**Background**

We make pneumatic components and sell them to builders of pick-and-place and transfer machines. We run our own tooling and assembly lines. Customers ask for a rodless pneumatic linear cylinder that moves a load on a table along its own body, without a separate guide where loads are modest. It joins our range at bore size 25, stroke 200 mm. Other strokes should follow with few new parts.

**Goals**

- At least 200 N of usable force at 0.5 MPa.
- Table speed up to 1000 mm/s with light loads.
- Payload centred on the table: 29 kg lying, at up to 100 mm/s; 5.5 kg with the cylinder on a wall or ceiling.
- End position adjustable by at least 10 mm at each end, from outside.
- Air cushioning at both ends, set with a hand key from above.
- Both hoses at one end, or one at each end, as the customer chooses.

**Constraints**

- Volume: 20,000 a year.
- Supply: filtered air, 0.1 to 0.8 MPa, not lubricated. No regreasing by the user.
- Surroundings: 5 to 60 °C, workshop dust and fine chips.
- Overall size: at most 470 mm long, 65 mm wide and 60 mm high from the mounting face. Mass: at most 2 kg.
- Mounting: four holes on 406 x 42 mm, for M5 cap screws from above or M6 from below.
- Table: four M5 threads on 60 x 30 mm.
- Ports: Rc 1/8.
- Our position switches must fit on both sides. Their groove has a 5 mm mouth, is 6.6 mm wide inside and 4.5 mm deep.
- Each end must accept an optional shock absorber with an M10 x 1 thread.

**Design reasoning**

**Force and load cases**

A 25 mm bore has 491 mm². At 0.5 MPa that is about 245 N, so friction may take some 45 N before the 200 N target is lost. At 0.8 MPa the table meets its end stop with 0.8 x 491 = 393 N. The payload presses down with 29 x 9.81 = 285 N, and pulls away from the tube with 54 N on a ceiling. The air trapped in the cushion can rise above the supply. I estimate a peak of 1.45 MPa, still to be tested, and size the pressure parts for it.

**Getting the force out of the tube**

One way is a closed round tube with magnets coupling an inner piston to an outer table. It doesn't leak, but a round tube can't stop the table from turning, so a load on a wall would need a separate guide. The coupling can also slip at a stop.

I choose a slotted tube with a solid joint. Two pistons stand back to back. Between them an aluminium yoke rises through the slot on a neck 5 mm wide and 54 mm long, and widens into the table. The slot is 6 mm wide. Each piston hangs on one 4 mm spring pin with 0.2 mm of play, so it finds the bore by itself.

**Closing a slot that the yoke runs through**

A belt lies under the slot in a seat tapered at 10 degrees, and pressure pushes it tighter. The piston seals run over its underside, so it must stay flat. A 2 mm urethane strip with a modulus of 50 MPa would bow about 0.6 mm into the slot at 0.8 MPa. That is more than the 0.5 mm by which the piston seal's lip stands out. A 0.3 mm strip of hard stainless bows about 0.05 mm. With the slot's edges rounded it spans 6.7 mm. At 1.45 MPa the stress is (1.45 x 6.7² / 8) / (0.3² / 6) = 540 MPa, which hard 301 strip bears, with a yield of about 965 MPa.

Between the pistons there is no pressure. There the belt dips 5 mm under the neck in bends of 75 mm radius, a strain of 0.3 / 150 = 0.2%, so it springs back; its fatigue life is to be tested. Its edges are ground to the seat's taper. Two magnet strips in the slot's walls hold it up when there is no air.

Outside, a stainless band 0.15 mm thick keeps chips out. It has to pass over the neck, so it climbs 13.7 mm over a roller inside the table. Rubber scrapers wipe it at both ends.

**A tube that is cylinder, beam and slideway**

The slot leaves a C-shaped section that pressure tries to open. The floor under the bore is 6.0 mm thick. At 1.45 MPa the bending moment is 1.45 x 24.1 x 15.1 = 530 N mm per mm of length, and 530 / (6² / 6) = 88 MPa. The direct pull adds 6 MPa. Extruded 6063-T6, with a yield of 170 MPa, takes that. The die also gives the switch grooves, the clamp rails and two 3.5 mm air passages. Hard anodising gives the bore and the slideway their running surface.

**Carrying the load within 65 mm**

A ball rail beside the 46 mm tube, with a carriage only 20 mm wide, would already need 66 mm. Instead the table slides on the tube's top, a shallow vee, on two acetal strips. Their feet cover 2 x 3.9 x 97.1 = 757 mm², so 285 N gives 0.38 MPa.

Two acetal shoes on the yoke's keel bear under the bore's roof and hold the table down. The case I size them for is a stop. The thrust acts at the pins, 28.5 mm below the stop bolt, which makes 393 x 0.0285 = 11.2 N m. The far ends of shoes and strips are 73 mm apart, so the pair of shoes takes 153 N, and about 190 N on a ceiling, where the payload pulls too. Shims over the strips, picked in 0.05 mm steps, set the play to about 0.05 mm.

**Slowing down and stopping**

A hollow boss on each head cover enters a seal in the piston. Its full diameter is reached 13.7 mm before the end of the stroke. The trapped air then leaves past a needle with a 2.5 mm hexagon socket, set from above.

A stop bolt through each head cover would need its own seal, and would stand where the boss is. So the stops are outside: an M8 x 1 bolt in a holder clamped on the tube's rails. It meets a hardened steel stopper in the table's end, which passes the load to the yoke and keeps it off the plastic end cover. Next to the bolt is the M10 x 1 thread for an absorber, and the stopper has a pad for each.

Four M4 screws at 1.5 N m pull with about 1875 N each. Each clamp rocks on a heel 2.5 mm outside its screws and nips the rail about 8.3 mm from that heel, with 3750 x 2.5 / 8.3 = 1130 N. Two clamps with two faces each, at a friction of 0.15, hold 680 N, or 1.7 times the thrust. But the screws' locking patches use up part of that torque, so the hold isn't shown yet; the torque has to be set from a measured pull. The unit also stands against the head cover, which takes the blows.

**Air ways**

Both head covers are the same piece, turned end for end. The lower ports feed the near chamber. The upper ports reach the far one through the tube's passage, so both hoses can sit at one end. At 1000 mm/s the air runs at 486 / 28.3 = 17 m/s through the boss's 6 mm bore, but at 486 / 7.1 = 69 m/s through the 3 mm drillings to the far end. Piping from one end will be the slower choice. The cylinder itself needs no cables, only two hoses.

**Processes at 20,000 a year**

- Tube and yoke are extruded, sawn and milled. Clamps, slide strips and side scrapers are cut from extruded lengths.
- Head covers and pistons, 40,000 of each, are die cast in A380 with draft and cored pockets. The head covers are sealed with resin against pores.
- Most small acetal parts and the glass-filled PBT end covers are injection moulded, and the seals are compression moulded.
- The stoppers are metal injection moulded. Thin plates and the outer band are stamped.
- Holders and lock plates are cut from bar. Bosses and the roller are turned.

Bolts, nuts, screws, plugs, balls, O-rings, pins, retaining rings and magnets are bought.

**Assembly and service**

The yoke gets its roller, magnets, shoes and separators. The belt goes in from below, then the pistons and their pins. This carriage slides into the greased tube together with its belt. Slide strips, shims and side scrapers follow from the end. Then come head covers, needles and belt clamps, the outer band, top cover, end covers, head plates and adjusting units. Band and scrapers can be changed with the tube closed. Piston seals need the adjusting unit and the head cover at their end off.

**Check against the brief**

- Stroke 200 mm: met as drawn, with 1 mm left between piston and head cover at both ends, but only 0.2 mm between the table's end cover and the lock nut. The tolerances behind that gap must still be added up.
- Adjustment of 10 mm: met, 11.5 mm at each end. Fully screwed in, it leaves only about 2 mm of cushion. That stays open: the boss and its bore in the piston must grow, or the buyer agree to an absorber there.
- 200 N at 0.5 MPa: the belt's flat takes 5 mm² off the bore, so thrust is 0.5 x 486 = 243 N, and friction must stay under 43 N. To be tested.
- Running at 0.1 MPa: thrust is 49 N. To be tested without payload. Under 29 kg the strips alone take about 0.15 x 285 = 43 N, so a start is doubtful; we need to ask the buyer what load must move at that pressure.
- Payload of 29 kg: bearing pressure is low, as 0.38 MPa x 0.1 m/s = 0.04 MPa m/s and dry acetal bears about 0.1; wear to be tested. 5.5 kg on a wall or ceiling: to be tested.
- Hoses at one end or at both: met.
- 1000 mm/s and cushioning: to be tested, first with both hoses at one end.
- Cushions set from above: met, but only with a ball-ended key held at a slant, since the adjusting unit's lock plate stands over the needle.
- Size: met, 423.6 x 59 x 54 mm of the 470 x 65 x 60 mm allowed.
- Mass: estimated at 1.70 kg, to be weighed.
- Mounting, table, ports, switch grooves and absorber thread: met, at 406 x 42 mm, M5 on 60 x 30 mm, Rc 1/8, 5 / 6.6 / 4.5 mm and M10 x 1. Switch signal: to be tested.
- 5 to 60 °C: warming by 40 °C moves tube and belt 0.1 mm apart, within the 0.45 mm of play at each peg. Seals, dust and grease life: to be tested.
- Other strokes: met. Only tube, belt, band and magnet strips change length.

Two more weak spots remain. The steel belt seals less tightly than a soft one; I expect a leak of up to about 1 litre a minute, and the buyer hasn't yet said whether that will do. An adjusting unit moved inward from the head cover holds by friction alone, so it shouldn't take blows there until a spacer to the head cover is added.

design.py (build123d, millimetres) builds the pieces and their assembly, and ends with product, the parts list, where each made piece names the folder of its shop programs. Part 1 of 2:

FILE: design.py
"""Mechanically jointed rodless air cylinder, bore 25, stroke 200, with a stroke adjusting unit at each end."""
from math import cos, pi, radians, sin, sqrt, tan

from build123d import *


# Heights (_Z) count from the floor and widths (_Y) from the middle plane.
BORE, STROKE = 25, 200
AXIS_Z = 19
TABLE_AT = -1.5  # the table's middle, from the middle of the stroke
WORKING_MPA, HIGHEST_MPA = 0.5, 0.8
EDGE, MOUTH = 0.4, 0.25  # chamfers on machined edges, and at the mouths of holes

# Cylinder tube; the profile is drawn over a mandrel to a bore of 25 H10
TUBE_L, TUBE_W, TUBE_FOOT_Z, TUBE_CORNER = STROKE + 160, 46, 0.5, 0.4
RAIL_Y, RAIL_Z, RAIL_EDGE_Z, RAIL_ROOT_Y = 20, 38.5, 36.7, 17  # rails for the unit clamps
SHOULDER_Y, SHOULDER_TOP_Z, SHOULDER_EDGE_Z, LEDGE_Z = 21.3, 31, 28.5, 26.5
SWITCH_Z, SWITCH_MOUTH, SWITCH_W, SWITCH_DEPTH, SWITCH_LIP = 20.2, 5, 6.6, 4.5, 1.2
SUPPORT_Z, SUPPORT_W, SUPPORT_DEPTH = 7.2, 5, 3
SLOT_W, BELT_SEAT_W = 6, 9.1  # the belt lies flush in a tapered seat under the slot
BAND_SEAT_W, BAND_Z = 17, 37.3
STRIP_W, STRIP_T, STRIP_ROOM = 3, 1.4, 0.1  # magnet strips
STRIP_Y, STRIP_Z = 6.4, 33.4  # two lie under the dust band; two stand in the slot's walls and hold the belt up without air
PASSAGE_Y, PASSAGE_D = 17.5, 3.5  # air to the far end
TIE_Y, TIE_SPREAD, TIE_TAP = 12, 13, 11  # head cover screws
TIE_HOLES = [(i * TIE_Y, AXIS_Z + k * TIE_SPREAD) for i, k in ((-1, -1), (1, -1), (1, 1), (-1, 1))]
BORE_LEAD = 0.7

# Seal belt and dust seal band: each bend is (start from the table's middle, radius, angle)
BELT_W, BELT_T, BELT_DIP, BELT_BEND = 9, 0.3, 5, (18, 75, 14)
BELT_TAPER = 10  # of the seat, and of the belt's feather edges, over which the seals close
BELT_PLAY = 0.3  # to the ramp below and the separator above; with the play at its pegs, the belt is never taut
BELT_L, ANCHOR_X, ANCHOR_HOLE = TUBE_L + 22, 6, 3  # a hole at each end, so far beyond the tube
BELT_Z = AXIS_Z + sqrt(BORE**2 - BELT_SEAT_W**2) / 2
BORE_FLAT = AXIS_Z + BORE / 2 - BELT_Z  # the belt's underside is a chord of the bore; seals, rings, pistons and spigots have this flat
BAND_L, BAND_W, BAND_T = TUBE_L + 46, 16.4, 0.15
BAND_NOTCH = 4.4  # round each head plate screw: room to set the band's slack, and a catch behind the clamp
BAND_BEND = (0, 45, 24)

# Head cover; x counts from the tube's end
HEAD_L, HEAD_W, HEAD_H, CAST_DRAFT = 30, 53, 39, 2
MOUNT_X, MOUNT_Y, MOUNT_D, MOUNT_SINK_D, MOUNT_SINK = 23, 21, 5.2, 9, 5
MOUNT_TAP = 9.5  # M6 from below
PORT_X, LOW_PORT_Z, HIGH_PORT_Z = 14, 13.5, 29.5
PORT_D, PORT_PITCH, PORT_DRILL = 9.728, 0.907, 8.7  # Rc 1/8 to ISO 7-1, drawn without its taper
PORT_TAP, PORT_DEPTH = 8.8, 10.3
CROSS_D, LINK_Z, LINK_D = 5.5, 26.7, 3  # passages between the ports
SPIGOT_D, SPIGOT_L, SPIGOT_FLAT_Z = BORE - 0.25, 6, BELT_Z - 0.15
GASKET_ROOT, GASKET_GROOVE, GASKET_X, GASKET_CORD, GASKET_BEVEL = 21, 3.2, -2.8, 2.4, (0.9, 0.4)
NEEDLE_X, NEEDLE_Y, NEEDLE_BORE = 5.5, -19, 7
NEEDLE_BORE_Z, NEEDLE_TAP_Z, SEAT_Z, SEAT_END_Z, SEAT_D = 33, 24, 19, 14.5, 2.2
NEEDLE_RELIEF_Z = NEEDLE_BORE_Z - 1.4  # room for the run-out of the needle's thread
BYPASS_Z, BALL_D, BALL_SINK_D = 21, 4, 5
BYPASS_Y, BYPASS_D, BALL_SEAT_D, BALL_SEAT = -7.5, 2, 3.97, 4.3
RING_SEAT_D, RING_SEAT = 6.2, 0.75
TIE_SINK_D, TIE_SINK = 7.5, 4.5
BELT_RECESS, BELT_RECESS_W, BAND_RECESS, RECESS_CORNER, ANCHOR_DEPTH = 12, 11, 25, 1, 2
# Cored pockets: middle, size, depth. None opens into an air way
END_POCKETS = [((0, 30.6), (11, 8.6), 12), *[((s * 11.5, AXIS_Z), (8.6, 13), 10) for s in (-1, 1)],
               ((-10.6, 21), (6.8, 5), 21), ((10.6, 21), (6.8, 5), 26)]
FOOT_POCKETS = [((15, 0), (20, 13), 8.3), *[((x, 0), (6.4, 13), 11.8) for x in (5.7, 24.3)],
                ((10, -20.5), (15, 7), 6), ((13.5, 20.5), (7, 7), 6)]
INNER_POCKETS = [((20.5, 34.3), (7, 4.6), 7)]
INNER_HOLE_D, INNER_HOLES = 2.5, [((22, SWITCH_Z), 7.5), ((-15, SWITCH_Z), 2.5), *[((s * 12.2, 11.2), 6) for s in (-1, 1)]]
POCKET_CORNER, POCKET_CHAMFER, HEAD_STOCK = 1.5, 0.8, 0.5  # foot and inner face are machined
PLUG_L = 7
MOUNT_HOLES = [(MOUNT_X, s * MOUNT_Y) for s in (-1, 1)]
# Cross drillings that a ball closes: mouth, diameter
BALL_DRILLINGS = [(Plane((NEEDLE_X, -HEAD_W / 2, BYPASS_Z), z_dir=(0, -1, 0)), BYPASS_D, HEAD_W / 2 + BYPASS_Y),
                  (Plane((NEEDLE_X, PASSAGE_Y, 0), z_dir=(0, 0, -1)), LINK_D, LINK_Z + 0.5),
                  (Plane((0, PASSAGE_Y, LINK_Z), z_dir=(-1, 0, 0)), LINK_D, PORT_X + 0.5)]
PASSAGE_DRILLINGS = [((0, -PASSAGE_Y, LOW_PORT_Z), PORT_X), ((0, PASSAGE_Y, LOW_PORT_Z), NEEDLE_X + 0.5)]
BYPASS_CORE, BYPASS_DEPTH = (2.3, 10.5), SPIGOT_L + NEEDLE_X + 1.5

# Cushion boss, needle and its retainer
BOSS_D, BOSS_BORE, BOSS_REACH, BOSS_SEAT, BOSS_PRESS, BOSS_NOSE = 10, 6, 20, 9, 0.04, (3, 1)
NEEDLE_HEAD_D, NEEDLE_HEAD_L, NEEDLE_TOP_Z, NEEDLE_KEY, NEEDLE_SOCKET = NEEDLE_BORE - 0.2, 2.5, 37, 2.5, 1.8
NEEDLE_ROOT, NEEDLE_GROOVE, NEEDLE_RING = NEEDLE_BORE - 1.6, 1.3, NEEDLE_HEAD_L / 2
NEEDLE_PITCH, NEEDLE_THREAD_L, NEEDLE_STEM_D, NEEDLE_L, NEEDLE_TIP_D, NEEDLE_POINT = 0.5, 8, 2.8, 19.2, 1.2, 3.2
NEEDLE_LIFT = NEEDLE_TOP_Z - NEEDLE_L + NEEDLE_POINT * (SEAT_D - NEEDLE_TIP_D) / (NEEDLE_STEM_D - NEEDLE_TIP_D) - SEAT_Z
RETAINER_BORE, RETAINER_T, RETAINER_GAP = 5.6, 0.6, 1.8
RETAINER_GROOVE_D, RETAINER_GROOVE, RETAINER_LAND = 7.4, 0.7, 0.9  # the groove bears 700 N; 0.3 N m on the key lifts the needle with 400
RETAINER_Z = HEAD_H - RETAINER_LAND - RETAINER_T

# Head plate and belt clamp
PLATE_W, PLATE_T, PLATE_PLAY, PLATE_SCREW_X, PLATE_SCREW_Y, PLATE_TAP = 22.6, 0.8, 0.2, 15, 7, 6  # thread depth
PLATE_L, PLATE_Z = HEAD_L - 0.3, HEAD_H - PLATE_T
BEAD_W, BEAD_FROM, BEAD_TO = 5.6, 3, 23
BEAD_DEPTH = PLATE_Z - BAND_Z - BAND_T
PLATE_NIP = 0.15  # standing on its bead the plate clears its seat, so that the screws clamp the band on the casting
PLATE_SEAT_Z = PLATE_Z - PLATE_NIP
TAB_W, TAB_OUT, TAB_RADIUS = 11, 1.8, 0.8
TAB_DROP = 3.2
GRIP_T, GRIP_PLAY, GRIP_FOOT, GRIP_FEET, ANCHOR_D = 2, 0.15, (1.2, 4), 7.5, ANCHOR_HOLE - 0.3
GRIP_Z = BAND_Z - GRIP_PLAY

# Piston yoke; x counts from the table's middle
TABLE_L, TABLE_W, TABLE_Z, TABLE_FOOT_Z, TABLE_CHAMFER = 109.6, 41, 54, 39.5, 0.7
CAP_T = 6
YOKE_L = TABLE_L - 2 * CAP_T
LOAD_HOLES, LOAD_TAP = (60, 30), 9  # M5, depth
SIDE_Z, SIDE_SINK_D, SIDE_SINK, SIDE_TAP = 47.5, 10, 2, 7  # M5, for a floating bracket
TROUGH_W, TROUGH_Z = 17.2, 42.5
NECK_W, NECK_L, KEEL_D, KEEL_W, KEEL_FOOT_Z, KEEL_TOP_Z, TUNNEL_W, TUNNEL_Z = 5, 54, 24, 21, 12.5, 30.3, 10.6, 27.5
PIN_X, PIN_Z, PIN_D, PIN_L, PIN_PLAY = 12, 18, 4, 20, 0.2  # each piston hangs free on one pin and finds the bore by itself
# Two shoes on the keel bear under the bore's roof and hold the table down on its slide bearings
SHOE_L, SHOE_Y, SHOE_Z, SHOE_TOP_Z, SHOE_LEAD, SHOE_PEG_X, SHOE_PEG_Z, SHOE_PEG_L = 52, 8, 23, 28, (1.5, 0.5), 19, 25, 2.6
# The shims over the bearings are picked from 0.05 to 0.75, in steps of 0.05, to leave the table this lift
SHIM_W, SHIM_T, TABLE_LIFT = 4.6, 0.4, 0.05
MAGNET_D, MAGNET_T = 6, 3
COVER_W, COVER_T, COVER_Z, COVER_PLAY = 18.8, 0.5, 52.5, 0.2
COVER_L = YOKE_L + 3.4  # its ends lie under the end covers
ROLLER_D, ROLLER_L, ROLLER_PLAY, AXLE_D, AXLE_L, AXLE_SEAT_D = 7, 16.6, 0.2, 4, 24, 3.97
BAND_LIFT = SIDE_Z + ROLLER_D / 2 - BAND_Z
BEARING_Y, BEARING_W, WIPER_Y, WIPER_W = 12.6, 4.2, 17.9, 1.6
DOVETAIL_DEPTH, DOVETAIL_FLARE, STRIP_PLAY, WIPER_FLOAT = 1.5, 0.6, 0.15, 0.3
SEPARATOR_T, SEPARATOR_L = 4, 19
PEG_D, PEG_L, PEG_ZS, PEG_PRESS, BARB_L, BARB_BITE = 3, 5, (30.5, 39.5), 0.1, 0.8, 0.22

# Piston; x counts from its crown
CROWN_X, PISTON_D, PISTON_HEAD_L, PISTON_L = 73, 24, 23, 69
TONGUE_W, TONGUE_FOOT_Z, TONGUE_WEB = TUNNEL_W - 0.3, 13, 3
TONGUE_POCKET = [(-55, 15.5), (-25, 15.5), (-25, 27), (-42, 23), (-55, 22.5)]
SEAL_ROOT, SEAL_GROOVE, SEAL_X, SEAL_SQUEEZE = 19, 4.15, -2, 0.5
WEAR_ROOT, WEAR_GROOVE, WEAR_X, WEAR_GAP, WEAR_PLAY, WEAR_LEAD = 21.5, 6, -8.5, 1.5, 0.05, (1, 0.3)
CUSHION_BORE, CUSHION_DEPTH, CUSHION_GROOVE_D, CUSHION_GROOVE, CUSHION_X = 11.5, 20, 15, 3.15, -2
LIP_SQUEEZE, LIP_T, LIP_ROOT, HEEL_PLAY, HEEL_SHARE = 0.35, 0.9, 0.7, 0.3, 0.45

# End cover of the table, stopper and scraper; x counts from the yoke's end
CAP_W, CAP_FOOT_Z, CAP_TOP_Z, CAP_CHAMFER, MOULD_DRAFT = 40.8, 39, 53.9, 1, 1
CAP_SCREW_Y, CAP_SCREW_Z, CAP_TAP, NOTCH_Y, NOTCH_Z, NOTCH_FLOOR = 16.5, 44.5, 7.5, 13, 49, 3.7  # thread depth
STOP_Y, STOP_Z, PAD_D, PAD_BAR_H, PAD_RECESS = 6.5, 46.5, 9, 4.5, 0.1
PAD_Z = 47.5
CAP_CORE_Z, CAP_CORE, CAP_CORE_DEPTH = 51.3, (4.4, 2.4), 4.5
FLANGE_W, FLANGE_T, FLANGE_FOOT_Z, FLANGE_TOP_Z, FLANGE_PLAY = 26, 2, 40.2, 52.3, 0.2
SCRAPER_W, SCRAPER_T, SCRAPER_FOOT_Z, SCRAPER_H, SCRAPER_LIP_W, SCRAPER_SQUEEZE = 21, 2.8, 40, 1.8, 15, 0.35

# Stroke adjusting unit; x counts from the holder's front face
HOLDER_L, HOLDER_W, HOLDER_Z, HOLDER_FOOT_Z = 20, 59, 53.5, 31.5
SKIRT_T, COVE_R = 1, 1.5  # a skirt at each side covers a clamp, whose heel rocks on the flat seat next to the cove
UNIT_X = TUBE_L / 2 - HOLDER_L
UNIT_SCREWS, UNIT_SINK_D, UNIT_SINK = (10, 49), 8, 4.4
CLAMP_GAP, CLAMP_PLAY, HOOK_PLAY = 0.6, 0.15, 0.5  # over the clamp's inner edge, to the skirt, and to the rail's edge
HOOK_REACH = 2.2
LOCK_W, LOCK_H, LOCK_T, LOCK_SCREW_Y = 42, 12, 6, 16.5
LOCK_BEVEL_H, LOCK_BEVEL = 5, 30  # the lower corners give way for a ball-ended key in the cushion needle
BOLT_D, BOLT_PITCH, BOLT_L, BOLT_TRAVEL, NUT_AF, NUT_T = 8, 1, 30, 11.5, 12, 5  # M8 x 1, length
CUP_D, CUP_RIM = 5, 0.25  # the bolt's point, to ISO 4029; it lands on the stopper's pad, clear of the end cover
ABSORBER_D = 10  # M10 x 1, for a shock absorber
BOLT_IN = {1: 2.5, -1: 0.5}  # how far the right and the left bolt are screwed in
NUT_TURN = {1: 8, -1: -17}
STOP_X = STROKE / 2 + TABLE_L / 2 - PAD_RECESS

CLEARANCE = {3: 3.4, 4: 4.5, 8: 9}
TAP_DRILL = {3: 2.5, 4: 3.3, 5: 4.2}
TAP_ROOM = 1.5  # drilled hole beyond a blind thread
SUB = Mode.SUBTRACT
FROM_BASE = (Align.CENTER, Align.MIN)


def across(x=0, y0=0, z0=0):
    """The plane across the cylinder at x, drawn on in widths and heights, for a piece whose origin is at y0, z0."""
    return Plane((x, -y0, -z0), x_dir=(0, 1, 0), z_dir=(1, 0, 0))


def lengthwise(x0=0, z0=0):
    """The upright middle plane, drawn on in lengths and heights, for a piece whose origin is at x0, z0."""
    return Plane((-x0, 0, -z0), x_dir=(1, 0, 0), z_dir=(0, -1, 0))


def facing(way, *points):
    """Mouths of holes in a face that looks that way."""
    return [Plane(p, z_dir=way) for p in points]


def both_sides(half):
    """A symmetric outline from its right half."""
    return half + [(-y, z) for y, z in reversed(half)]


def ramp(bend, z, rise, above=0):
    """A strip's path from height z to z + rise: arc, straight, arc; or the line that runs so far above it."""
    x, radius, angle = bend
    way = 1 if rise > 0 else -1
    straight = (abs(rise) - 2 * radius * (1 - cos(radians(angle)))) / sin(radians(angle))
    with BuildLine() as path:
        first = JernArc((x, z + above), (1, 0), radius - way * above, way * angle)
        slope = PolarLine(first @ 1, straight, way * angle)
        JernArc(slope @ 1, slope % 1, radius + way * above, -way * angle)
    return path.wire()


def under(path, x0, x1, floor):
    """The face between a ramp, run on level to x0 and x1, and a floor."""
    a, b = sorted((path @ 0, path @ 1), key=lambda p: p.X)
    with BuildSketch() as face:
        with BuildLine():
            add(path)
            Polyline(b, (x1, b.Y), (x1, floor), (x0, floor), (x0, a.Y), a)
        make_face()
    return face.sketch


def belt_ramp(above=0):
    return ramp(BELT_BEND, BELT_Z - BELT_DIP, BELT_DIP, above)


def band_ramp(above=0):
    return ramp(BAND_BEND, BAND_Z + BAND_LIFT, -BAND_LIFT, above)


def vee_z(y):
    """Height of the tube's top, which falls from the rails to the band."""
    return min(RAIL_Z, BAND_Z + (RAIL_Z - BAND_Z) * (y - BAND_SEAT_W / 2) / (RAIL_ROOT_Y - BAND_SEAT_W / 2))


def belt_seat_z(y):
    """Height of the belt's seat, which rises from the bore to the slot."""
    return BELT_Z + (BELT_SEAT_W / 2 - y) * tan(radians(BELT_TAPER))


def dovetail(y, width, depth=DOVETAIL_DEPTH):
    """Corners of a groove under the table, from its inner lip round to its outer."""
    top, wide = TABLE_FOOT_Z + depth, width / 2 + DOVETAIL_FLARE * depth / DOVETAIL_DEPTH
    return [(y - width / 2, TABLE_FOOT_Z), (y - wide, top), (y + wide, top), (y + width / 2, TABLE_FOOT_Z)]


def bore_shaped(outline):
    """A body about Z through (radius, height) points, with the bore's flat toward +Y."""
    low, high = outline[0][1], outline[-1][1]
    with BuildPart() as body:
        with BuildSketch(Plane.XZ):
            Polygon((0, low), *outline, (0, high), align=None)
        revolve(axis=Axis.Z)
        with BuildSketch(Plane.YZ):
            Polygon((BORE, low), (BORE, high), *[(r - BORE_FLAT, z) for r, z in reversed(outline)], align=None)
        extrude(amount=BORE / 2, both=True, mode=SUB)
    return body.part


def tube_section():
    side = TUBE_W / 2
    with BuildSketch() as section:
        Polygon(*both_sides([
            (side, TUBE_FOOT_Z), (side, LEDGE_Z), (SHOULDER_Y, LEDGE_Z), (SHOULDER_Y, SHOULDER_EDGE_Z),
            (RAIL_ROOT_Y, SHOULDER_TOP_Z), (RAIL_ROOT_Y, RAIL_EDGE_Z), (RAIL_Y, RAIL_EDGE_Z),
            (RAIL_Y, RAIL_Z), (RAIL_ROOT_Y, RAIL_Z), (BAND_SEAT_W / 2, BAND_Z)]), align=None)
        for s in (-1, 1):
            with Locations((s * side, SWITCH_Z)):
                Rectangle(2 * SWITCH_DEPTH, SWITCH_MOUTH, mode=SUB)
            with Locations((s * (side - (SWITCH_DEPTH + SWITCH_LIP) / 2), SWITCH_Z)):
                Rectangle(SWITCH_DEPTH - SWITCH_LIP, SWITCH_W, mode=SUB)
            with Locations((s * side, SUPPORT_Z)):
                Rectangle(2 * SUPPORT_DEPTH, SUPPORT_W, mode=SUB)
        fillet([v for v in section.vertices() if v.Y < BAND_Z - 0.1 or abs(v.X) > RAIL_ROOT_Y + 1], TUBE_CORNER - 0.02)
        with Locations((-STRIP_Y, BAND_Z), (STRIP_Y, BAND_Z)):
            Rectangle(STRIP_W + STRIP_ROOM, 2 * STRIP_T, mode=SUB)
        # bore, the belt's seat and the slot; the edges over which the belt spans are rounded
        seat, seat_z = BELT_SEAT_W / 2, belt_seat_z(SLOT_W / 2)
        with BuildLine():
            Polyline(*both_sides([(seat, BELT_Z), (SLOT_W / 2, seat_z), (SLOT_W / 2, RAIL_Z)]))
            ThreePointArc((-seat, BELT_Z), (0, AXIS_Z - BORE / 2), (seat, BELT_Z))
        make_face(mode=SUB)
        fillet([section.vertices().sort_by_distance((s * SLOT_W / 2, seat_z))[0] for s in (-1, 1)], TUBE_CORNER)
        with Locations((0, STRIP_Z)):
            Rectangle(SLOT_W + 2 * (STRIP_T + STRIP_ROOM), STRIP_W + STRIP_ROOM, mode=SUB)
        with Locations((-PASSAGE_Y, LOW_PORT_Z), (PASSAGE_Y, LOW_PORT_Z)):
            Circle(PASSAGE_D / 2, mode=SUB)
    return section.sketch


def make_cylinder_tube():
    with BuildPart() as tube:
        extrude(across() * tube_section(), TUBE_L / 2, both=True)
        for s in (-1, 1):
            with Locations(*facing((s, 0, 0), *[(s * TUBE_L / 2, y, z) for y, z in TIE_HOLES])):
                CounterSinkHole(2, 2 + MOUTH, TIE_TAP, 90)
                Hole(TAP_DRILL[4] / 2, TIE_TAP + TAP_ROOM)
            with Locations(*facing((s, 0, 0), (s * TUBE_L / 2, 0, AXIS_Z))):
                CounterSinkHole(BORE / 2 - 1, BORE / 2 + BORE_LEAD, 3, 60)  # lead-in for the seals
    return tube.part


def head_seats(stock=0):
    """The recesses cast into the head cover's top for head plate, dust band and seal belt; they run on through the stock."""
    with BuildPart() as seats:
        with Locations((0, 0, PLATE_SEAT_Z)):
            Box(2 * HEAD_L, PLATE_W + 2 * PLATE_PLAY, HEAD_H - PLATE_SEAT_Z, align=(Align.CENTER, Align.CENTER, Align.MIN))
        with BuildSketch(Plane.XY.offset(BAND_Z)):
            RectangleRounded(2 * BAND_RECESS, BAND_SEAT_W, RECESS_CORNER)
        extrude(amount=PLATE_SEAT_Z - BAND_Z)
        with BuildSketch(-Plane.XY.offset(BAND_Z)):
            RectangleRounded(2 * BELT_RECESS, BELT_RECESS_W, RECESS_CORNER)
        extrude(amount=BAND_Z - SPIGOT_FLAT_Z, taper=CAST_DRAFT)
        split(bisect_by=across(-stock))
    return seats.part


def cored_pocket(size, depth):
    """A drafted pocket with rounded corners and a chamfer round its floor; its mouth is at z = 0."""
    with BuildPart() as pocket:
        with BuildSketch():
            Rectangle(*size)
        extrude(amount=depth, taper=CAST_DRAFT)
        fillet(pocket.edges().sort_by(Axis.Z)[4:8], POCKET_CORNER)
        chamfer(pocket.faces().sort_by(Axis.Z)[-1].edges(), POCKET_CHAMFER)
    return pocket.part


def core_pin(mouth, way, d, depth):
    """A cast hole that runs that way from its mouth, and tapers to d at that depth."""
    with BuildPart() as pin:
        with Locations(Plane(mouth, z_dir=way)):
            Cone(d / 2 + depth * tan(radians(CAST_DRAFT)), d / 2, depth, align=(Align.CENTER, Align.CENTER, Align.MIN))
    return pin.part


def head_cores():
    """What is cast to size in the head cover, by the way it opens: pockets, screw holes, counterbores, bypass and lower cross passage."""
    return {
        "+X": [*[-across(HEAD_L, -y, -z) * cored_pocket(size, depth) for (y, z), size, depth in END_POCKETS],
               *[core_pin((HEAD_L, y, z), (-1, 0, 0), d, depth) for y, z in TIE_HOLES for d, depth in ((TIE_SINK_D, TIE_SINK), (CLEARANCE[4], HEAD_L / 2))]],
        "-X": [*[across(-HEAD_STOCK, -y, -z) * cored_pocket(size, depth + HEAD_STOCK) for (y, z), size, depth in INNER_POCKETS],
               *[core_pin((-HEAD_STOCK, y, z), (1, 0, 0), INNER_HOLE_D, depth + HEAD_STOCK) for (y, z), depth in INNER_HOLES],
               *[core_pin((-HEAD_STOCK, y, z), (1, 0, 0), CLEARANCE[4], HEAD_L / 2 + HEAD_STOCK) for y, z in TIE_HOLES],
               core_pin((-SPIGOT_L - HEAD_STOCK, BYPASS_Y, BYPASS_Z), (1, 0, 0), *BYPASS_CORE)],
        **{way: [core_pin((PORT_X, s * HEAD_W / 2, LOW_PORT_Z), (0, -s, 0), CROSS_D, HEAD_W / 2)] for way, s in (("+Y", 1), ("-Y", -1))},
        "+Z": [core_pin((x, y, HEAD_H), (0, 0, -1), MOUNT_SINK_D, MOUNT_SINK) for x, y in MOUNT_HOLES],
        "-Z": [Pos(x, y, -HEAD_STOCK) * cored_pocket(size, depth + HEAD_STOCK) for (x, y), size, depth in FOOT_POCKETS]}


def make_head_cover():
    side = HEAD_W / 2
    with BuildPart() as head:
        Box(HEAD_L, HEAD_W, HEAD_H, align=(Align.MIN, Align.CENTER, Align.MIN))
        # spigot with the groove for the tube gasket, and a flat under the seal belt
        with BuildSketch(lengthwise(z0=-AXIS_Z)):
            Polygon((0, 0), (0, SPIGOT_D / 2), (EDGE - SPIGOT_L, SPIGOT_D / 2), (-SPIGOT_L, SPIGOT_D / 2 - EDGE), (-SPIGOT_L, 0), align=None)
            with Locations((GASKET_X, GASKET_ROOT / 2)):
                Rectangle(GASKET_GROOVE, BORE, align=FROM_BASE, mode=SUB)
        revolve(axis=Axis((0, 0, AXIS_Z), (1, 0, 0)))
        with Locations((0, 0, SPIGOT_FLAT_Z)):
            Box(SPIGOT_L, BORE, BORE, align=(Align.MAX, Align.CENTER, Align.MIN), mode=SUB)
        add([head_seats(), *[core for cores in head_cores().values() for core in cores]], mode=SUB)
        # the belt clamp's peg, and the head plate screws
        with Locations((ANCHOR_X, 0, SPIGOT_FLAT_Z)):
            Hole(ANCHOR_HOLE / 2, ANCHOR_DEPTH)
        with Locations(*[(PLATE_SCREW_X, s * PLATE_SCREW_Y, PLATE_SEAT_Z) for s in (-1, 1)]):
            Hole(1.5, PLATE_TAP)
            Hole(TAP_DRILL[3] / 2, PLATE_TAP + 1)
        # mounting holes
        with Locations(*[(x, y, HEAD_H) for x, y in MOUNT_HOLES]):
            Hole(MOUNT_D / 2)
        with Locations(*facing((0, 0, -1), *[(x, y, 0) for x, y in MOUNT_HOLES])):
            CounterSinkHole(3, 3 + EDGE, MOUNT_TAP, 90)
        # ports: the lower pair and the one in the end feed this chamber, the upper pair the far one
        with Locations(*[Plane((PORT_X, s * side, z), z_dir=(0, s, 0)) for s in (-1, 1) for z in (LOW_PORT_Z, HIGH_PORT_Z)]):
            CounterSinkHole(PORT_D / 2, PORT_D / 2 + MOUTH, PORT_TAP, 90)
            Hole(PORT_DRILL / 2, PORT_DEPTH)
        with Locations(*facing((1, 0, 0), (HEAD_L, 0, AXIS_Z))):
            CounterBoreHole(PORT_DRILL / 2, PORT_D / 2, PORT_TAP)
        with Locations(*facing((0, 1, 0), (PORT_X, 0, LINK_Z))):
            Hole(LINK_D / 2)
        with Locations(*facing((-1, 0, 0), (-SPIGOT_L, 0, AXIS_Z))):
            CounterSinkHole(BOSS_D / 2, BOSS_D / 2 + EDGE, BOSS_SEAT, 90)
        # the tube's passages: one joins the lower ports, the other rises to the upper ones
        for mouth, depth in PASSAGE_DRILLINGS:
            with Locations(*facing((-1, 0, 0), mouth)):
                Hole(RING_SEAT_D / 2, RING_SEAT)
                Hole(PASSAGE_D / 2, depth)
        for mouth, d, depth in BALL_DRILLINGS:
            with Locations(mouth):
                CounterSinkHole(BALL_SEAT_D / 2, BALL_SINK_D / 2, BALL_SEAT, 90)
                Hole(d / 2, depth)
        # cushion: bypass from the chamber, needle bore, seat and the retainer's groove
        with Locations(*facing((-1, 0, 0), (-SPIGOT_L, BYPASS_Y, BYPASS_Z))):
            Hole(BYPASS_D / 2, BYPASS_DEPTH)
        with Locations((NEEDLE_X, NEEDLE_Y, HEAD_H)):
            CounterSinkHole(NEEDLE_BORE / 2, NEEDLE_BORE / 2 + MOUTH, HEAD_H - NEEDLE_BORE_Z, 90)
            Hole(CLEARANCE[4] / 2, HEAD_H - NEEDLE_RELIEF_Z)
            Hole(2, HEAD_H - NEEDLE_TAP_Z)
            Hole(2 - NEEDLE_PITCH / 2, HEAD_H - SEAT_Z)
            Hole(SEAT_D / 2, HEAD_H - SEAT_END_Z)
        with Locations((NEEDLE_X, NEEDLE_Y, HEAD_H - RETAINER_LAND - RETAINER_GROOVE / 2)):
            Cylinder(RETAINER_GROOVE_D / 2, RETAINER_GROOVE, mode=SUB)
    return head.part


def make_tube_gasket():
    """A ring with a bevelled bead outside and inside; its flat presses the seal belt onto its seat."""
    middle, half, (lead, drop) = (BORE + GASKET_ROOT) / 4, GASKET_CORD / 2, GASKET_BEVEL
    bead_side = [(half - drop, -half), (half, lead - half), (half, half - lead), (half - drop, half)]
    with BuildPart() as gasket:
        add(bore_shaped([(middle + r, z) for r, z in bead_side]))
        with BuildSketch(Plane.XZ):
            Polygon((0, -half), *[(middle - r, z) for r, z in bead_side], (0, half), align=None)
        revolve(axis=Axis.Z, mode=SUB)
    return gasket.part


def boss_outline():
    """Radius and height along the cushion boss, from its seat to its nose."""
    seat, nose, length = (BOSS_D + BOSS_PRESS) / 2, BOSS_NOSE, BOSS_SEAT + BOSS_REACH
    return [(seat - EDGE, 0), (seat, EDGE), (seat, length - nose[0]), (seat - nose[1], length)]


def make_cushion_boss():
    with BuildPart() as boss:
        with BuildSketch(Plane.XZ):
            Polygon((BOSS_BORE / 2, 0), *boss_outline(), (BOSS_BORE / 2, BOSS_SEAT + BOSS_REACH), align=None)
        revolve(axis=Axis.Z)
    return boss.part


def make_cushion_needle():
    neck = -NEEDLE_HEAD_L - NEEDLE_THREAD_L
    with BuildPart() as needle:
        with BuildSketch(Plane.XZ):
            Polygon((0, 0), (0, -NEEDLE_L), (NEEDLE_TIP_D / 2, -NEEDLE_L), (NEEDLE_STEM_D / 2, NEEDLE_POINT - NEEDLE_L),
                    (NEEDLE_STEM_D / 2, neck - 2 + NEEDLE_STEM_D / 2), (2, neck), (2, -NEEDLE_HEAD_L),
                    (NEEDLE_HEAD_D / 2, -NEEDLE_HEAD_L), (NEEDLE_HEAD_D / 2, 0), align=None)
            with Locations((NEEDLE_HEAD_D / 2, -NEEDLE_RING)):
                Rectangle(NEEDLE_HEAD_D - NEEDLE_ROOT, NEEDLE_GROOVE, mode=SUB)
        revolve(axis=Axis.Z)
        with BuildSketch():
            RegularPolygon(NEEDLE_KEY / 2, 6, major_radius=False)
        extrude(amount=-NEEDLE_SOCKET, mode=SUB)
    return needle.part


def bead(grow=0):
    """The round-nosed ridge that presses the head plate's bead; the plate's top is at z = 0."""
    radius = (BEAD_W**2 / 4 + BEAD_DEPTH**2) / (2 * BEAD_DEPTH)
    middle = ((BEAD_FROM + BEAD_TO) / 2, 0, radius - BEAD_DEPTH)
    with BuildPart() as ridge:
        with BuildSketch(Plane(middle)):
            SlotCenterToCenter(BEAD_TO - BEAD_FROM - BEAD_W, 2 * (radius + grow))
            split(bisect_by=Plane.XZ)
        revolve(axis=Axis(middle, (1, 0, 0)))
        split(bisect_by=Plane.XY, keep=Keep.BOTTOM)
    return ridge.part


def make_head_plate():
    reach = HEAD_L + TAB_OUT
    with BuildPart() as plate:
        with BuildSketch():
            with Locations((HEAD_L, 0)):
                RectangleRounded(PLATE_L, PLATE_W, EDGE, align=(Align.MAX, Align.CENTER))
            with Locations(*[(PLATE_SCREW_X, s * PLATE_SCREW_Y) for s in (-1, 1)]):
                Circle(CLEARANCE[3] / 2, mode=SUB)
        extrude(amount=-PLATE_T)
        # the tab hangs down in front of the head cover's end, clear of it
        with BuildSketch(Plane.XZ) as tab:
            Polygon((HEAD_L, 0), (HEAD_L, -PLATE_T), (reach - PLATE_T, -PLATE_T), (reach - PLATE_T, -TAB_DROP), (reach, -TAB_DROP), (reach, 0), align=None)
            fillet(tab.vertices().sort_by_distance((reach - PLATE_T, -PLATE_T))[0], TAB_RADIUS)
            fillet(tab.vertices().sort_by_distance((reach, 0))[0], TAB_RADIUS + PLATE_T)
        extrude(amount=TAB_W / 2, both=True)
        # the bead presses the dust band onto the head cover, between the screws
        add(bead(PLATE_T))
        add(bead(), mode=SUB)
    return plate.part


def make_belt_clamp():
    """Its top is at z = 0, under the dust band. Two feet stand on the seal belt; the peg goes through it into the head cover."""
    down, soffit_z, tip_z = -Plane.XY, GRIP_Z - GRIP_T, SPIGOT_FLAT_Z - ANCHOR_DEPTH + EDGE
    with BuildPart() as clamp:
        with BuildSketch(down):
            RectangleRounded(BELT_RECESS - 2 * GRIP_PLAY, BELT_RECESS_W - 2 * GRIP_PLAY, RECESS_CORNER)
        extrude(amount=GRIP_T, taper=CAST_DRAFT)
        with BuildSketch(down.offset(GRIP_T)):
            with GridLocations(GRIP_FEET, 0, 2, 1):
                Rectangle(*GRIP_FOOT)
        extrude(amount=soffit_z - BELT_Z - BELT_T, taper=CAST_DRAFT)
        with BuildSketch(lengthwise(z0=GRIP_Z)):
            Polygon((0, soffit_z), (0, tip_z), (ANCHOR_D / 2 - EDGE, tip_z), (ANCHOR_D / 2 - 0.1, tip_z + EDGE), (ANCHOR_D / 2, soffit_z), align=None)
        revolve(axis=Axis.Z)
    return clamp.part


def make_seal_belt():
    """As it lies: in its seat, but led under the yoke between the pistons. Its origin is on the bore's axis under the table's middle."""
    low, high = BELT_BEND[0], belt_ramp().bounding_box().max.X
    edge, back = BELT_W / 2, BELT_SEAT_W / 2 - BELT_T / tan(radians(BELT_TAPER))
    with BuildLine() as path:
        add(belt_ramp())
        mirror(about=Plane.YZ)
        Line((-low, BELT_Z - BELT_DIP), (low, BELT_Z - BELT_DIP))
        for s in (-1, 1):
            Line((s * high, BELT_Z), (s * BELT_L / 2 - TABLE_AT, BELT_Z))
    with BuildPart() as belt:
        with BuildSketch(across(-BELT_L / 2 - TABLE_AT, z0=AXIS_Z)):
            Polygon(*both_sides([(edge, BELT_Z), (edge, belt_seat_z(edge)), (back, BELT_Z + BELT_T)]), align=None)
        sweep(path=lengthwise(z0=AXIS_Z) * path.wire())
        with Locations(*[(s * (TUBE_L / 2 + ANCHOR_X) - TABLE_AT, 0, BELT_Z - AXIS_Z) for s in (-1, 1)]):
            Hole(ANCHOR_HOLE / 2)
    return belt.part


def make_dust_seal_band():
    """As it lies: on the tube, but led over the guide roller."""
    with BuildPart() as band:
        with BuildSketch(lengthwise(z0=BAND_Z)):
            with BuildLine():
                add([band_ramp(), band_ramp(BAND_T)])
                mirror(about=Plane.YZ)
                foot = band_ramp().bounding_box().max.X
                for s in (-1, 1):
                    end = s * BAND_L / 2 - TABLE_AT
                    Polyline((s * foot, BAND_Z), (end, BAND_Z), (end, BAND_Z + BAND_T), (s * foot, BAND_Z + BAND_T))
            make_face()
        extrude(amount=BAND_W / 2, both=True)
        with BuildSketch(Plane((-TABLE_AT, 0, 0))):
            with GridLocations(TUBE_L + 2 * PLATE_SCREW_X, 2 * PLATE_SCREW_Y + BAND_NOTCH, 2, 2):
                SlotCenterToCenter(BAND_NOTCH, BAND_NOTCH, rotation=90)
        extrude(amount=BAND_T, mode=SUB)
    return band.part


def yoke_section():
    with BuildSketch() as section:
        # the table, with the trough for the dust band and the ledges for the top cover
        with Locations((0, TABLE_FOOT_Z)):
            Rectangle(TABLE_W, TABLE_Z - TABLE_FOOT_Z, align=FROM_BASE)
        chamfer(section.vertices().group_by(Axis.Y)[-1], TABLE_CHAMFER)
        # the neck in the tube's slot, and the keel that straddles the seal belt
        with BuildSketch():
            with Locations((0, AXIS_Z)):
                Circle(KEEL_D / 2)
            with Locations((0, KEEL_FOOT_Z)):
                Rectangle(KEEL_W, KEEL_TOP_Z - KEEL_FOOT_Z, align=FROM_BASE, mode=Mode.INTERSECT)
                Rectangle(NECK_W, TABLE_FOOT_Z - KEEL_FOOT_Z, align=FROM_BASE)
            RectangleRounded(TUNNEL_W, TUNNEL_Z, 2, align=FROM_BASE, mode=SUB)
        with Locations((0, TROUGH_Z)):
            RectangleRounded(TROUGH_W, TABLE_Z, EDGE, align=FROM_BASE, mode=SUB)
        with Locations((0, COVER_Z)):
            Rectangle(COVER_W + 2 * COVER_PLAY, TABLE_Z, align=FROM_BASE, mode=SUB)
        for y, width in ((BEARING_Y, BEARING_W), (WIPER_Y, WIPER_W)):
            for s in (-1, 1):
                Polygon(*dovetail(s * y, width)[::-1], align=None, mode=SUB)
    return section.sketch


def make_piston_yoke():
    """Its origin is on the bore's axis."""
    with BuildPart() as yoke:
        extrude(across(z0=AXIS_Z) * yoke_section(), YOKE_L / 2, both=True)
        for s in (-1, 1):
            # keel, neck and floor end where the belt and the band cross them
            with BuildSketch(across(s * YOKE_L / 2, z0=AXIS_Z)):
                Rectangle(TROUGH_W, COVER_Z, align=FROM_BASE)
                Rectangle(TABLE_W, TABLE_FOOT_Z, align=FROM_BASE)
            extrude(amount=s * (NECK_L - YOKE_L) / 2, mode=SUB)
            with Locations(*facing((s, 0, 0), *[(s * NECK_L / 2, 0, z - AXIS_Z) for z in PEG_ZS])):
                Hole(PEG_D / 2, PEG_L + 1)
            with Locations(*facing((s, 0, 0), *[(s * YOKE_L / 2, k * CAP_SCREW_Y, CAP_SCREW_Z - AXIS_Z) for k in (-1, 1)])):
                Hole(1.5, CAP_TAP)
                Hole(TAP_DRILL[3] / 2, CAP_TAP + TAP_ROOM)
            with Locations(*facing((0, s, 0), (0, s * TABLE_W / 2, SIDE_Z - AXIS_Z))):
                CounterBoreHole(2.5, SIDE_SINK_D / 2, SIDE_SINK, SIDE_TAP)
                Hole(TAP_DRILL[5] / 2, SIDE_TAP + TAP_ROOM)
                Hole(AXLE_SEAT_D / 2, TABLE_W / 2)
            with Locations(*facing((0, s, 0), (0, s * KEEL_W / 2, 0))):
                Hole(MAGNET_D / 2 + 0.05, MAGNET_T)
            with Locations(*facing((0, 1, 0), (s * PIN_X, 0, PIN_Z - AXIS_Z))):
                Hole(PIN_D / 2)
            # the ledge for a shoe, and the holes for its pegs
            with BuildSketch(across(z0=AXIS_Z)):
                with Locations((s * KEEL_W / 2, SHOE_Z)):
                    Rectangle(KEEL_W - 2 * SHOE_Y, KEEL_TOP_Z - SHOE_Z, align=FROM_BASE)
            extrude(amount=NECK_L / 2, both=True, mode=SUB)
            with Locations(*facing((0, 1, 0), (s * SHOE_PEG_X, 0, SHOE_PEG_Z - AXIS_Z))):
                Hole(PEG_D / 2)
        with Locations((0, 0, TABLE_Z - AXIS_Z)):
            with GridLocations(*LOAD_HOLES, 2, 2):
                CounterSinkHole(2.5, 2.5 + MOUTH, LOAD_TAP, 90)
                Hole(TAP_DRILL[5] / 2, LOAD_TAP + TAP_ROOM)
    return yoke.part


def peg(root, length, barbed=True):
    """A pressed peg, with a barb at its tip or plain; it stands out of that plane."""
    shank, lead = (PEG_D + PEG_PRESS) / 2, length - BARB_L
    crest = [(lead, (PEG_D + BARB_BITE) / 2)] if barbed else []
    with BuildPart() as pin:
        with BuildSketch(Plane(root.origin, x_dir=root.z_dir, z_dir=root.x_dir)):
            Polygon((0, 0), (length, 0), (length, PEG_D / 2 - MOUTH), *crest, (lead, shank), (0, shank), align=None)
        revolve(axis=Axis(root.origin, root.z_dir))
    return pin.part


def make_yoke_shoe():
    """Its origin is on the bore's axis; its face has the bore's radius, with a lead-in at each end."""
    end, (lead, drop) = SHOE_L / 2, SHOE_LEAD
    with BuildPart() as shoe:
        with Locations((0, SHOE_Y, SHOE_Z - AXIS_Z)):
            Box(SHOE_L, KEEL_W / 2 - SHOE_Y, SHOE_TOP_Z - SHOE_Z, align=(Align.CENTER, Align.MIN, Align.MIN))
        with BuildSketch(Plane.XY.offset(-TABLE_LIFT)):
            Polygon(*both_sides([(end, 0), (end, BORE / 2 - drop), (end - lead, BORE / 2)]), align=None)
        revolve(axis=Axis((0, 0, -TABLE_LIFT), (1, 0, 0)), mode=Mode.INTERSECT)
        for root in facing((0, -1, 0), *[(s * SHOE_PEG_X, SHOE_Y, SHOE_PEG_Z - AXIS_Z) for s in (-1, 1)]):
            add(peg(root, SHOE_PEG_L, barbed=False))
    return shoe.part


def over_ramp():
    """The room over the piston's ramp, which follows the belt, runs on as the flat of the head, and is drafted to both sides."""
    rise = belt_ramp(-BELT_PLAY)
    low, high = sorted((rise @ 0, rise @ 1), key=lambda p: p.X)
    side = low.Y - BORE / 2 * tan(radians(CAST_DRAFT))
    with BuildLine() as path:
        Line((0, low.Y), low)
        add(rise)
        Line(high, (CROWN_X + 1, high.Y))
    with BuildPart() as room:
        with BuildSketch(across(-CROWN_X, z0=AXIS_Z)):
            Polygon((0, low.Y), *both_sides([(BORE / 2, side), (BORE / 2, low.Y + 2 * BELT_DIP)]), align=None)
        sweep(path=lengthwise(CROWN_X, AXIS_Z) * path.wire())
    return room.part


def piston_casting(stock=0):
    """The piston before it is turned and drilled: a round head with a flat, and a tongue whose top is the belt's ramp."""
    with BuildPart() as piston:
        with BuildSketch():
            r = PISTON_D / 2 + stock
            Polygon((stock, 0), (stock, r), (1 - PISTON_HEAD_L, r), (-PISTON_HEAD_L - 1, 0), align=None)
        revolve(axis=Axis.X)
        with BuildSketch(lengthwise(z0=AXIS_Z)) as tongue:
            with Locations((-PISTON_L, TONGUE_FOOT_Z)):
                Rectangle(PISTON_L - PISTON_HEAD_L + 1.2, BELT_Z - TONGUE_FOOT_Z, align=Align.MIN)
            chamfer(tongue.vertices().sort_by_distance((-PISTON_L, 0))[0], 1.5)
        extrude(amount=TONGUE_W / 2, both=True, taper=CAST_DRAFT)
        add(over_ramp(), mode=SUB)
        for s in (-1, 1):
            with BuildSketch(Plane((0, s * TONGUE_W / 2, -AXIS_Z), x_dir=(s, 0, 0), z_dir=(0, -s, 0))) as pocket:
                Polygon(*[(s * x, z) for x, z in TONGUE_POCKET[::s]], align=None)
                fillet(pocket.vertices(), 2)
            extrude(amount=(TONGUE_W - TONGUE_WEB) / 2, taper=3 * CAST_DRAFT, mode=SUB)
    return piston.part


def make_piston():
    with BuildPart() as piston:
        add(piston_casting())
        with BuildSketch():
            for x, root, width in ((SEAL_X, SEAL_ROOT, SEAL_GROOVE), (WEAR_X, WEAR_ROOT, WEAR_GROOVE)):
                with Locations((x, root / 2)):
                    Rectangle(width, BORE, align=(Align.MAX, Align.MIN))
            Rectangle(CUSHION_DEPTH, CUSHION_BORE / 2, align=(Align.MAX, Align.MIN))
            with Locations((CUSHION_X, 0)):
                Rectangle(CUSHION_GROOVE, CUSHION_GROOVE_D / 2, align=(Align.MAX, Align.MIN))
            # chamfers at the crown's rim and at the cushion bore's mouth
            with Locations((0, PISTON_D / 2), (0, CUSHION_BORE / 2)):
                RegularPolygon(EDGE, 4)
        revolve(axis=Axis.X, mode=SUB)
        with Locations(*facing((0, 1, 0), (PIN_X - CROWN_X, 0, PIN_Z - AXIS_Z))):
            Hole((PIN_D + PIN_PLAY) / 2)
    return piston.part


def make_wear_ring():
    """It centres the piston; its flat keeps it from turning, and lifts the seal belt the last of the way into its seat."""
    radius, edge, (lead, drop) = BORE / 2 - WEAR_PLAY, WEAR_GROOVE / 2 - 0.1, WEAR_LEAD
    with BuildPart() as ring:
        add(bore_shaped([(radius - drop, -edge), (radius, lead - edge), (radius, edge - lead), (radius - drop, edge)]))
        Hole(WEAR_ROOT / 2)
        Box(BORE, WEAR_GAP, WEAR_GROOVE, align=(Align.MAX, Align.CENTER, Align.CENTER), mode=SUB)
    return ring.part


def make_piston_seal():
    """A U-ring with its heel on z = 0. The outer lip follows the bore and the belt's flat; both lips stand out by their squeeze."""
    width = SEAL_GROOVE - 0.55
    root, back, tip, heel = SEAL_ROOT / 2, BORE / 2 - HEEL_PLAY, BORE / 2 + SEAL_SQUEEZE, HEEL_SHARE * width
    with BuildPart() as seal:
        add(bore_shaped([(back, 0), (back, heel), (tip, width)]))
        add(bore_shaped([(back - LIP_ROOT, heel), (tip - LIP_T, width)]), mode=SUB)
        Hole(root)
        with BuildSketch(Plane.XZ):
            Polygon((root, heel), (root + LIP_ROOT, heel), (root - LIP_SQUEEZE + LIP_T, width), (root - LIP_SQUEEZE, width), align=None)
        revolve(axis=Axis.Z)
    return seal.part


def make_cushion_seal():
    """A U-ring with its heel on z = 0. It shuts on the cushion boss against the air that leaves, and lifts for the air that comes in."""
    gap, width = (CUSHION_GROOVE_D - BOSS_D) / 2, CUSHION_GROOVE - 0.35
    back, tip, heel = gap - HEEL_PLAY, gap + LIP_SQUEEZE, HEEL_SHARE * width
    outline = [(0, 0), (back, 0), (back, heel), (tip, width), (tip - LIP_T, width), (back / 2 + 0.3, heel),
               (back / 2 - 0.3, heel), (LIP_T - LIP_SQUEEZE, width), (-LIP_SQUEEZE, width), (0, heel)]
    with BuildPart() as seal:
        with BuildSketch(Plane.XZ):
            Polygon(*[(CUSHION_GROOVE_D / 2 - r, z) for r, z in reversed(outline)], align=None)
        revolve(axis=Axis.Z)
    return seal.part


def make_belt_separator():
    """A wedge in the tube's slot: the dust band slides on its top; its sole leads the seal belt down. Its back is at x = 0."""
    back = NECK_L / 2
    with BuildPart() as separator:
        with BuildSketch(lengthwise(back, BELT_Z)):
            with Locations((back, 0)):
                Rectangle(SEPARATOR_L, TABLE_Z, align=Align.MIN)
            add(under(band_ramp(-0.1), -1, CROWN_X, TABLE_Z + 1), mode=SUB)
            add(under(belt_ramp(BELT_T + BELT_PLAY), 0, CROWN_X, -1), mode=SUB)
        extrude(amount=SEPARATOR_T / 2, both=True)
        fillet(separator.edges().filter_by(Axis.Y).group_by(Axis.X)[-1], 1.5)
        add([peg(root, PEG_L) for root in facing((-1, 0, 0), *[(0, 0, z - BELT_Z) for z in PEG_ZS])])
    return separator.part


def make_guide_roller():
    with BuildPart() as roller:
        with BuildSketch():
            Circle(ROLLER_D / 2)
            Circle((AXLE_D + ROLLER_PLAY) / 2, mode=SUB)
        extrude(amount=ROLLER_L / 2, both=True)
    return roller.part


def strip_outline(y, width, foot, depth=DOVETAIL_DEPTH):
    """Section of a strip that hangs in a dovetail under the table and stands on the tube with a foot of that width."""
    points = [(y - foot / 2, vee_z(y - foot / 2)), (y + foot / 2, vee_z(y + foot / 2)), *dovetail(y, width - 2 * STRIP_PLAY, depth)[::-1]]
    return [(u - y, v - TABLE_FOOT_Z) for u, v in points]


BEARING_OUTLINE = strip_outline(BEARING_Y, BEARING_W, BEARING_W - 2 * STRIP_PLAY, DOVETAIL_DEPTH - SHIM_T)
WIPER_OUTLINE = strip_outline(WIPER_Y, WIPER_W, WIPER_W / 2, DOVETAIL_DEPTH - WIPER_FLOAT)  # it floats, and takes no load
SLIDE_L = YOKE_L - 0.5


def make_slide_bearing():
    with BuildPart() as bearing:
        with BuildSketch(across()):
            Polygon(*BEARING_OUTLINE, align=None)
        extrude(amount=SLIDE_L / 2, both=True)
    return bearing.part


def make_bearing_shim():
    with BuildPart() as shim:
        Box(SLIDE_L, SHIM_W, SHIM_T, align=(Align.CENTER, Align.CENTER, Align.MAX))
    return shim.part


def make_side_scraper():
    with BuildPart() as scraper:
        with BuildSketch(across()):
            Polygon(*WIPER_OUTLINE, align=None)
        extrude(amount=SLIDE_L / 2, both=True)
    return scraper.part


def make_top_cover():
    with BuildPart() as cover:
        with BuildSketch():
            RectangleRounded(COVER_L, COVER_W, COVER_T)
        extrude(amount=COVER_T)
    return cover.part


def pad_outline(grow=0):
    """Two round pads, for the stop bolt and a shock absorber, joined by a bar."""
    with BuildSketch() as pads:
        with Locations((0, PAD_Z)):
            SlotCenterToCenter(2 * STOP_Y, PAD_D + 2 * grow)
        with Locations((0, PAD_Z - PAD_D / 2 + PAD_BAR_H + grow)):
            Rectangle(2 * STOP_Y, PAD_D, align=FROM_BASE, mode=SUB)
        with Locations((-STOP_Y, PAD_Z), (STOP_Y, PAD_Z)):
            Circle(PAD_D / 2 + grow)
    return pads.sketch


def make_stopper():
    with BuildPart() as stopper:
        with BuildSketch(across(z0=PAD_Z)):
            with Locations((0, FLANGE_FOOT_Z)):
                RectangleRounded(FLANGE_W, FLANGE_TOP_Z - FLANGE_FOOT_Z, 1, align=FROM_BASE)
        extrude(amount=FLANGE_T)
        extrude(across(FLANGE_T, z0=PAD_Z) * pad_outline(), CAP_T - PAD_RECESS - FLANGE_T, taper=MOULD_DRAFT)
    return stopper.part


def cap_hollow():
    """What the end cover houses: the stopper's flange with the top cover's end, the stopper's pads, and the scraper."""
    with BuildPart() as hollow:
        with BuildSketch(across(z0=PAD_Z)):
            with Locations((0, SCRAPER_FOOT_Z)):
                RectangleRounded(FLANGE_W + 2 * FLANGE_PLAY, COVER_Z + COVER_T + 0.05 - SCRAPER_FOOT_Z, 1, align=FROM_BASE)
        extrude(amount=FLANGE_T + FLANGE_PLAY)
        extrude(across(FLANGE_T, z0=PAD_Z) * pad_outline(FLANGE_PLAY), CAP_T - FLANGE_T, taper=MOULD_DRAFT)
        with BuildSketch(across(FLANGE_T, z0=PAD_Z)):
            with Locations((0, SCRAPER_FOOT_Z)):
                Rectangle(SCRAPER_W + 0.2, SCRAPER_H, align=FROM_BASE)
        extrude(amount=SCRAPER_T)
        with BuildSketch(across(z0=PAD_Z)):
            with Locations((0, BAND_Z)):
                Rectangle(TROUGH_W, SCRAPER_FOOT_Z + 0.2 - BAND_Z, align=FROM_BASE)
        extrude(amount=CAP_T, taper=MOULD_DRAFT)
        # the upper corners are cored out
        with BuildSketch(across(z0=PAD_Z)):
            with Locations((-CAP_SCREW_Y, CAP_CORE_Z), (CAP_SCREW_Y, CAP_CORE_Z)):
                RectangleRounded(*CAP_CORE, 0.8)
        extrude(amount=CAP_CORE_DEPTH, taper=MOULD_DRAFT)
    return hollow.part


def cap_outside():
    with BuildPart() as cap:
        with BuildSketch(across(z0=PAD_Z)) as outline:
            with Locations((0, CAP_FOOT_Z)):
                Rectangle(CAP_W, CAP_TOP_Z - CAP_FOOT_Z, align=FROM_BASE)
            chamfer(outline.vertices().group_by(Axis.Y)[-1], CAP_CHAMFER)
        extrude(amount=CAP_T, taper=MOULD_DRAFT)
        chamfer(cap.faces().sort_by(Axis.X)[-1].edges().sort_by(Axis.Z)[1:], EDGE)
    return cap.part


def make_end_cover():
    with BuildPart() as cap:
        add(cap_outside())
        # notches for the screw heads
        for s in (-1, 1):
            with BuildSketch(across(NOTCH_FLOOR, z0=PAD_Z)):
                with Locations((s * CAP_W / 2, CAP_FOOT_Z)):
                    RectangleRounded(CAP_W - 2 * NOTCH_Y, 2 * (NOTCH_Z - CAP_FOOT_Z), 3)
            extrude(amount=CAP_T, taper=-MOULD_DRAFT, mode=SUB)
            with Locations(*facing((1, 0, 0), (NOTCH_FLOOR, s * CAP_SCREW_Y, CAP_SCREW_Z - PAD_Z))):
                Hole(CLEARANCE[3] / 2)
        add(cap_hollow(), mode=SUB)
    return cap.part

def scraper_lip():
    """The lip's side view, from the scraper's back: it leans out under the end cover and presses on the dust band."""
    tip, z = CAP_T - FLANGE_T - 0.1, BAND_Z + BAND_T - SCRAPER_SQUEEZE - SCRAPER_FOOT_Z
    return [(SCRAPER_T - 1.5, 0), (tip - LIP_T, z), (tip, z), (SCRAPER_T, 0)]


def make_scraper():
    with BuildPart() as scraper:
        Box(SCRAPER_T, SCRAPER_W, SCRAPER_H, align=(Align.MIN, Align.CENTER, Align.MIN))
        with BuildSketch(Plane.XZ):
            Polygon(*scraper_lip(), align=None)
        extrude(amount=SCRAPER_LIP_W / 2, both=True)
    return scraper.part


def make_unit_holder():
    """Its origin is on the front face, at the height of the tube's rails."""
    with BuildPart() as holder:
        with BuildSketch(across(z0=RAIL_Z)):
            with Locations((0, HOLDER_FOOT_Z)):
                Rectangle(HOLDER_W, HOLDER_Z - HOLDER_FOOT_Z, align=FROM_BASE)
            RectangleRounded(HOLDER_W - 2 * SKIRT_T, RAIL_Z, COVE_R, align=FROM_BASE, mode=SUB)
        extrude(amount=HOLDER_L)
        fillet(holder.edges().filter_by(Axis.Z).group_by(SortBy.LENGTH)[-1], EDGE + 0.1)
        chamfer(holder.faces().sort_by(Axis.Z)[-1].edges(), EDGE)
        with Locations((HOLDER_L / 2, 0, HOLDER_Z - RAIL_Z)):
            with GridLocations(*UNIT_SCREWS, 2, 2):
                CounterBoreHole(CLEARANCE[4] / 2, UNIT_SINK_D / 2, UNIT_SINK)
        for y, d in ((STOP_Y, BOLT_D), (-STOP_Y, ABSORBER_D), (LOCK_SCREW_Y, 4), (-LOCK_SCREW_Y, 4)):
            with Locations(*facing((-1, 0, 0), (0, y, STOP_Z - RAIL_Z))):
                CounterSinkHole(d / 2, d / 2 + MOUTH, counter_sink_angle=90)
    return holder.part


def clamp_section():
    """The screws pull between heel and hook, which nips the rail against the holder; the rail's edge stays free, so the slotted tube isn't pinched."""
    inside, nose, throat = HOLDER_W / 2 - SKIRT_T, RAIL_Y - HOOK_REACH, RAIL_Y + HOOK_PLAY
    with BuildSketch() as section:
        Polygon((nose, HOLDER_FOOT_Z), (inside - CLAMP_PLAY, HOLDER_FOOT_Z), (inside - CLAMP_PLAY, RAIL_Z), (inside - COVE_R, RAIL_Z),
                (throat, RAIL_Z - CLAMP_GAP), (throat, RAIL_EDGE_Z), (nose, RAIL_EDGE_Z), align=None)
        RectangleRounded(2 * inside, RAIL_Z, COVE_R, align=FROM_BASE, mode=Mode.INTERSECT)
        fillet(section.vertices().group_by(Axis.Y)[0], EDGE)
    return Pos(-UNIT_SCREWS[1] / 2, -HOLDER_FOOT_Z) * section.sketch


def make_unit_clamp():
    """Its origin is on its underside, between the screws."""
    with BuildPart() as clamp:
        extrude(across() * clamp_section(), HOLDER_L / 2, both=True)
        with GridLocations(UNIT_SCREWS[0], 0, 2, 1):
            Hole(2)
    return clamp.part


def make_lock_plate():
    with BuildPart() as plate:
        with BuildSketch(across()):
            Rectangle(LOCK_W, LOCK_H)
        extrude(amount=LOCK_T)
        fillet(plate.edges().filter_by(Axis.Y), EDGE)
        with BuildSketch(across()):
            Polygon(*both_sides([(LOCK_W / 2 - LOCK_BEVEL_H * tan(radians(LOCK_BEVEL)), -LOCK_H / 2), (LOCK_W / 2, LOCK_BEVEL_H - LOCK_H / 2),
                                 (LOCK_W / 2, LOCK_H / 2)]), align=None)
        extrude(amount=LOCK_T, mode=Mode.INTERSECT)
        for y, d in ((STOP_Y, CLEARANCE[BOLT_D]), (-STOP_Y, ABSORBER_D), (LOCK_SCREW_Y, CLEARANCE[4]), (-LOCK_SCREW_Y, CLEARANCE[4])):
            with Locations(*facing((1, 0, 0), (LOCK_T, y, 0))):
                Hole(d / 2)
    return plate.part


# Bought parts


def make_screw(d, length, head_d, head_h, key, edge, button=False):
    """A socket screw; the face that bears on the work is at z = 0."""
    with BuildPart() as screw:
        Cylinder(head_d / 2, head_h, align=(Align.CENTER, Align.CENTER, Align.MIN))
        if button:
            fillet(screw.edges().sort_by(Axis.Z)[-1], edge)
        else:
            chamfer(screw.edges().sort_by(Axis.Z)[-1], edge)
        Cylinder(d / 2, length, align=(Align.CENTER, Align.CENTER, Align.MAX))
        chamfer(screw.edges().sort_by(Axis.Z)[0], 0.12 * d)
        with BuildSketch(Plane.XY.offset(head_h)):
            RegularPolygon(key / 2, 6, major_radius=False)
        extrude(amount=-0.55 * head_h, mode=SUB)
    return screw.part


def make_headless_screw(d, length, key, socket, cup=0):
    """A set screw or pipe plug; its top is at z = 0."""
    with BuildPart() as screw:
        Cylinder(d / 2, length, align=(Align.CENTER, Align.CENTER, Align.MAX))
        chamfer(screw.edges().sort_by(Axis.Z)[-1], 0.5)
        chamfer(screw.edges().sort_by(Axis.Z)[0], (d - cup) / 2 - CUP_RIM if cup else 0.5)
        with BuildSketch():
            RegularPolygon(key / 2, 6, major_radius=False)
        extrude(amount=-socket, mode=SUB)
        if cup:
            with Locations((0, 0, -length)):
                Cone(cup / 2, 0, cup / 4, align=(Align.CENTER, Align.CENTER, Align.MIN), mode=SUB)
    return screw.part


def make_lock_nut():
    with BuildPart() as nut:
        Cylinder(NUT_AF / 2 + 1.1, NUT_T, align=(Align.CENTER, Align.CENTER, Align.MIN))
        chamfer(nut.edges().filter_by(GeomType.CIRCLE), 1)
        with BuildSketch():
            RegularPolygon(NUT_AF / 2, 6, major_radius=False)
            Circle(BOLT_D / 2, mode=SUB)
        extrude(amount=NUT_T, mode=Mode.INTERSECT)
    return nut.part


def make_pin(d, length, edge, wall=0):
    """A parallel pin or a disc magnet from z = 0; with a wall, a slotted spring pin."""
    with BuildPart() as pin:
        Cylinder(d / 2, length, align=(Align.CENTER, Align.CENTER, Align.MIN))
        chamfer(pin.edges().filter_by(GeomType.CIRCLE), edge)
        if wall:
            with BuildSketch():
                Circle(d / 2 - wall)
                Rectangle(wall / 2, d, align=FROM_BASE)
            extrude(amount=length, mode=SUB)
    return pin.part


def make_o_ring(bore, cord):
    with BuildPart() as ring:
        Torus((bore + cord) / 2, cord / 2)
    return ring.part


def make_needle_retainer():
    """A snap ring, as it sits in its groove."""
    with BuildPart() as ring:
        with BuildSketch():
            Circle(RETAINER_GROOVE_D / 2)
            Circle(RETAINER_BORE / 2, mode=SUB)
            Rectangle(RETAINER_GAP, NEEDLE_BORE, align=(Align.CENTER, Align.MAX), mode=SUB)
        extrude(amount=RETAINER_T)
    return ring.part


def make_ball():
    with BuildPart() as ball:
        Sphere(BALL_D / 2)
    return ball.part


def make_seal_magnet():
    with BuildPart() as strip:
        Box(TUBE_L - 1, STRIP_W, STRIP_T, align=(Align.CENTER, Align.CENTER, Align.MAX))
    return strip.part


if __name__ == "__main__":
    SIDES = (1, -1)  # copy 1 is at the right end; copy 2 is the same, turned end for end
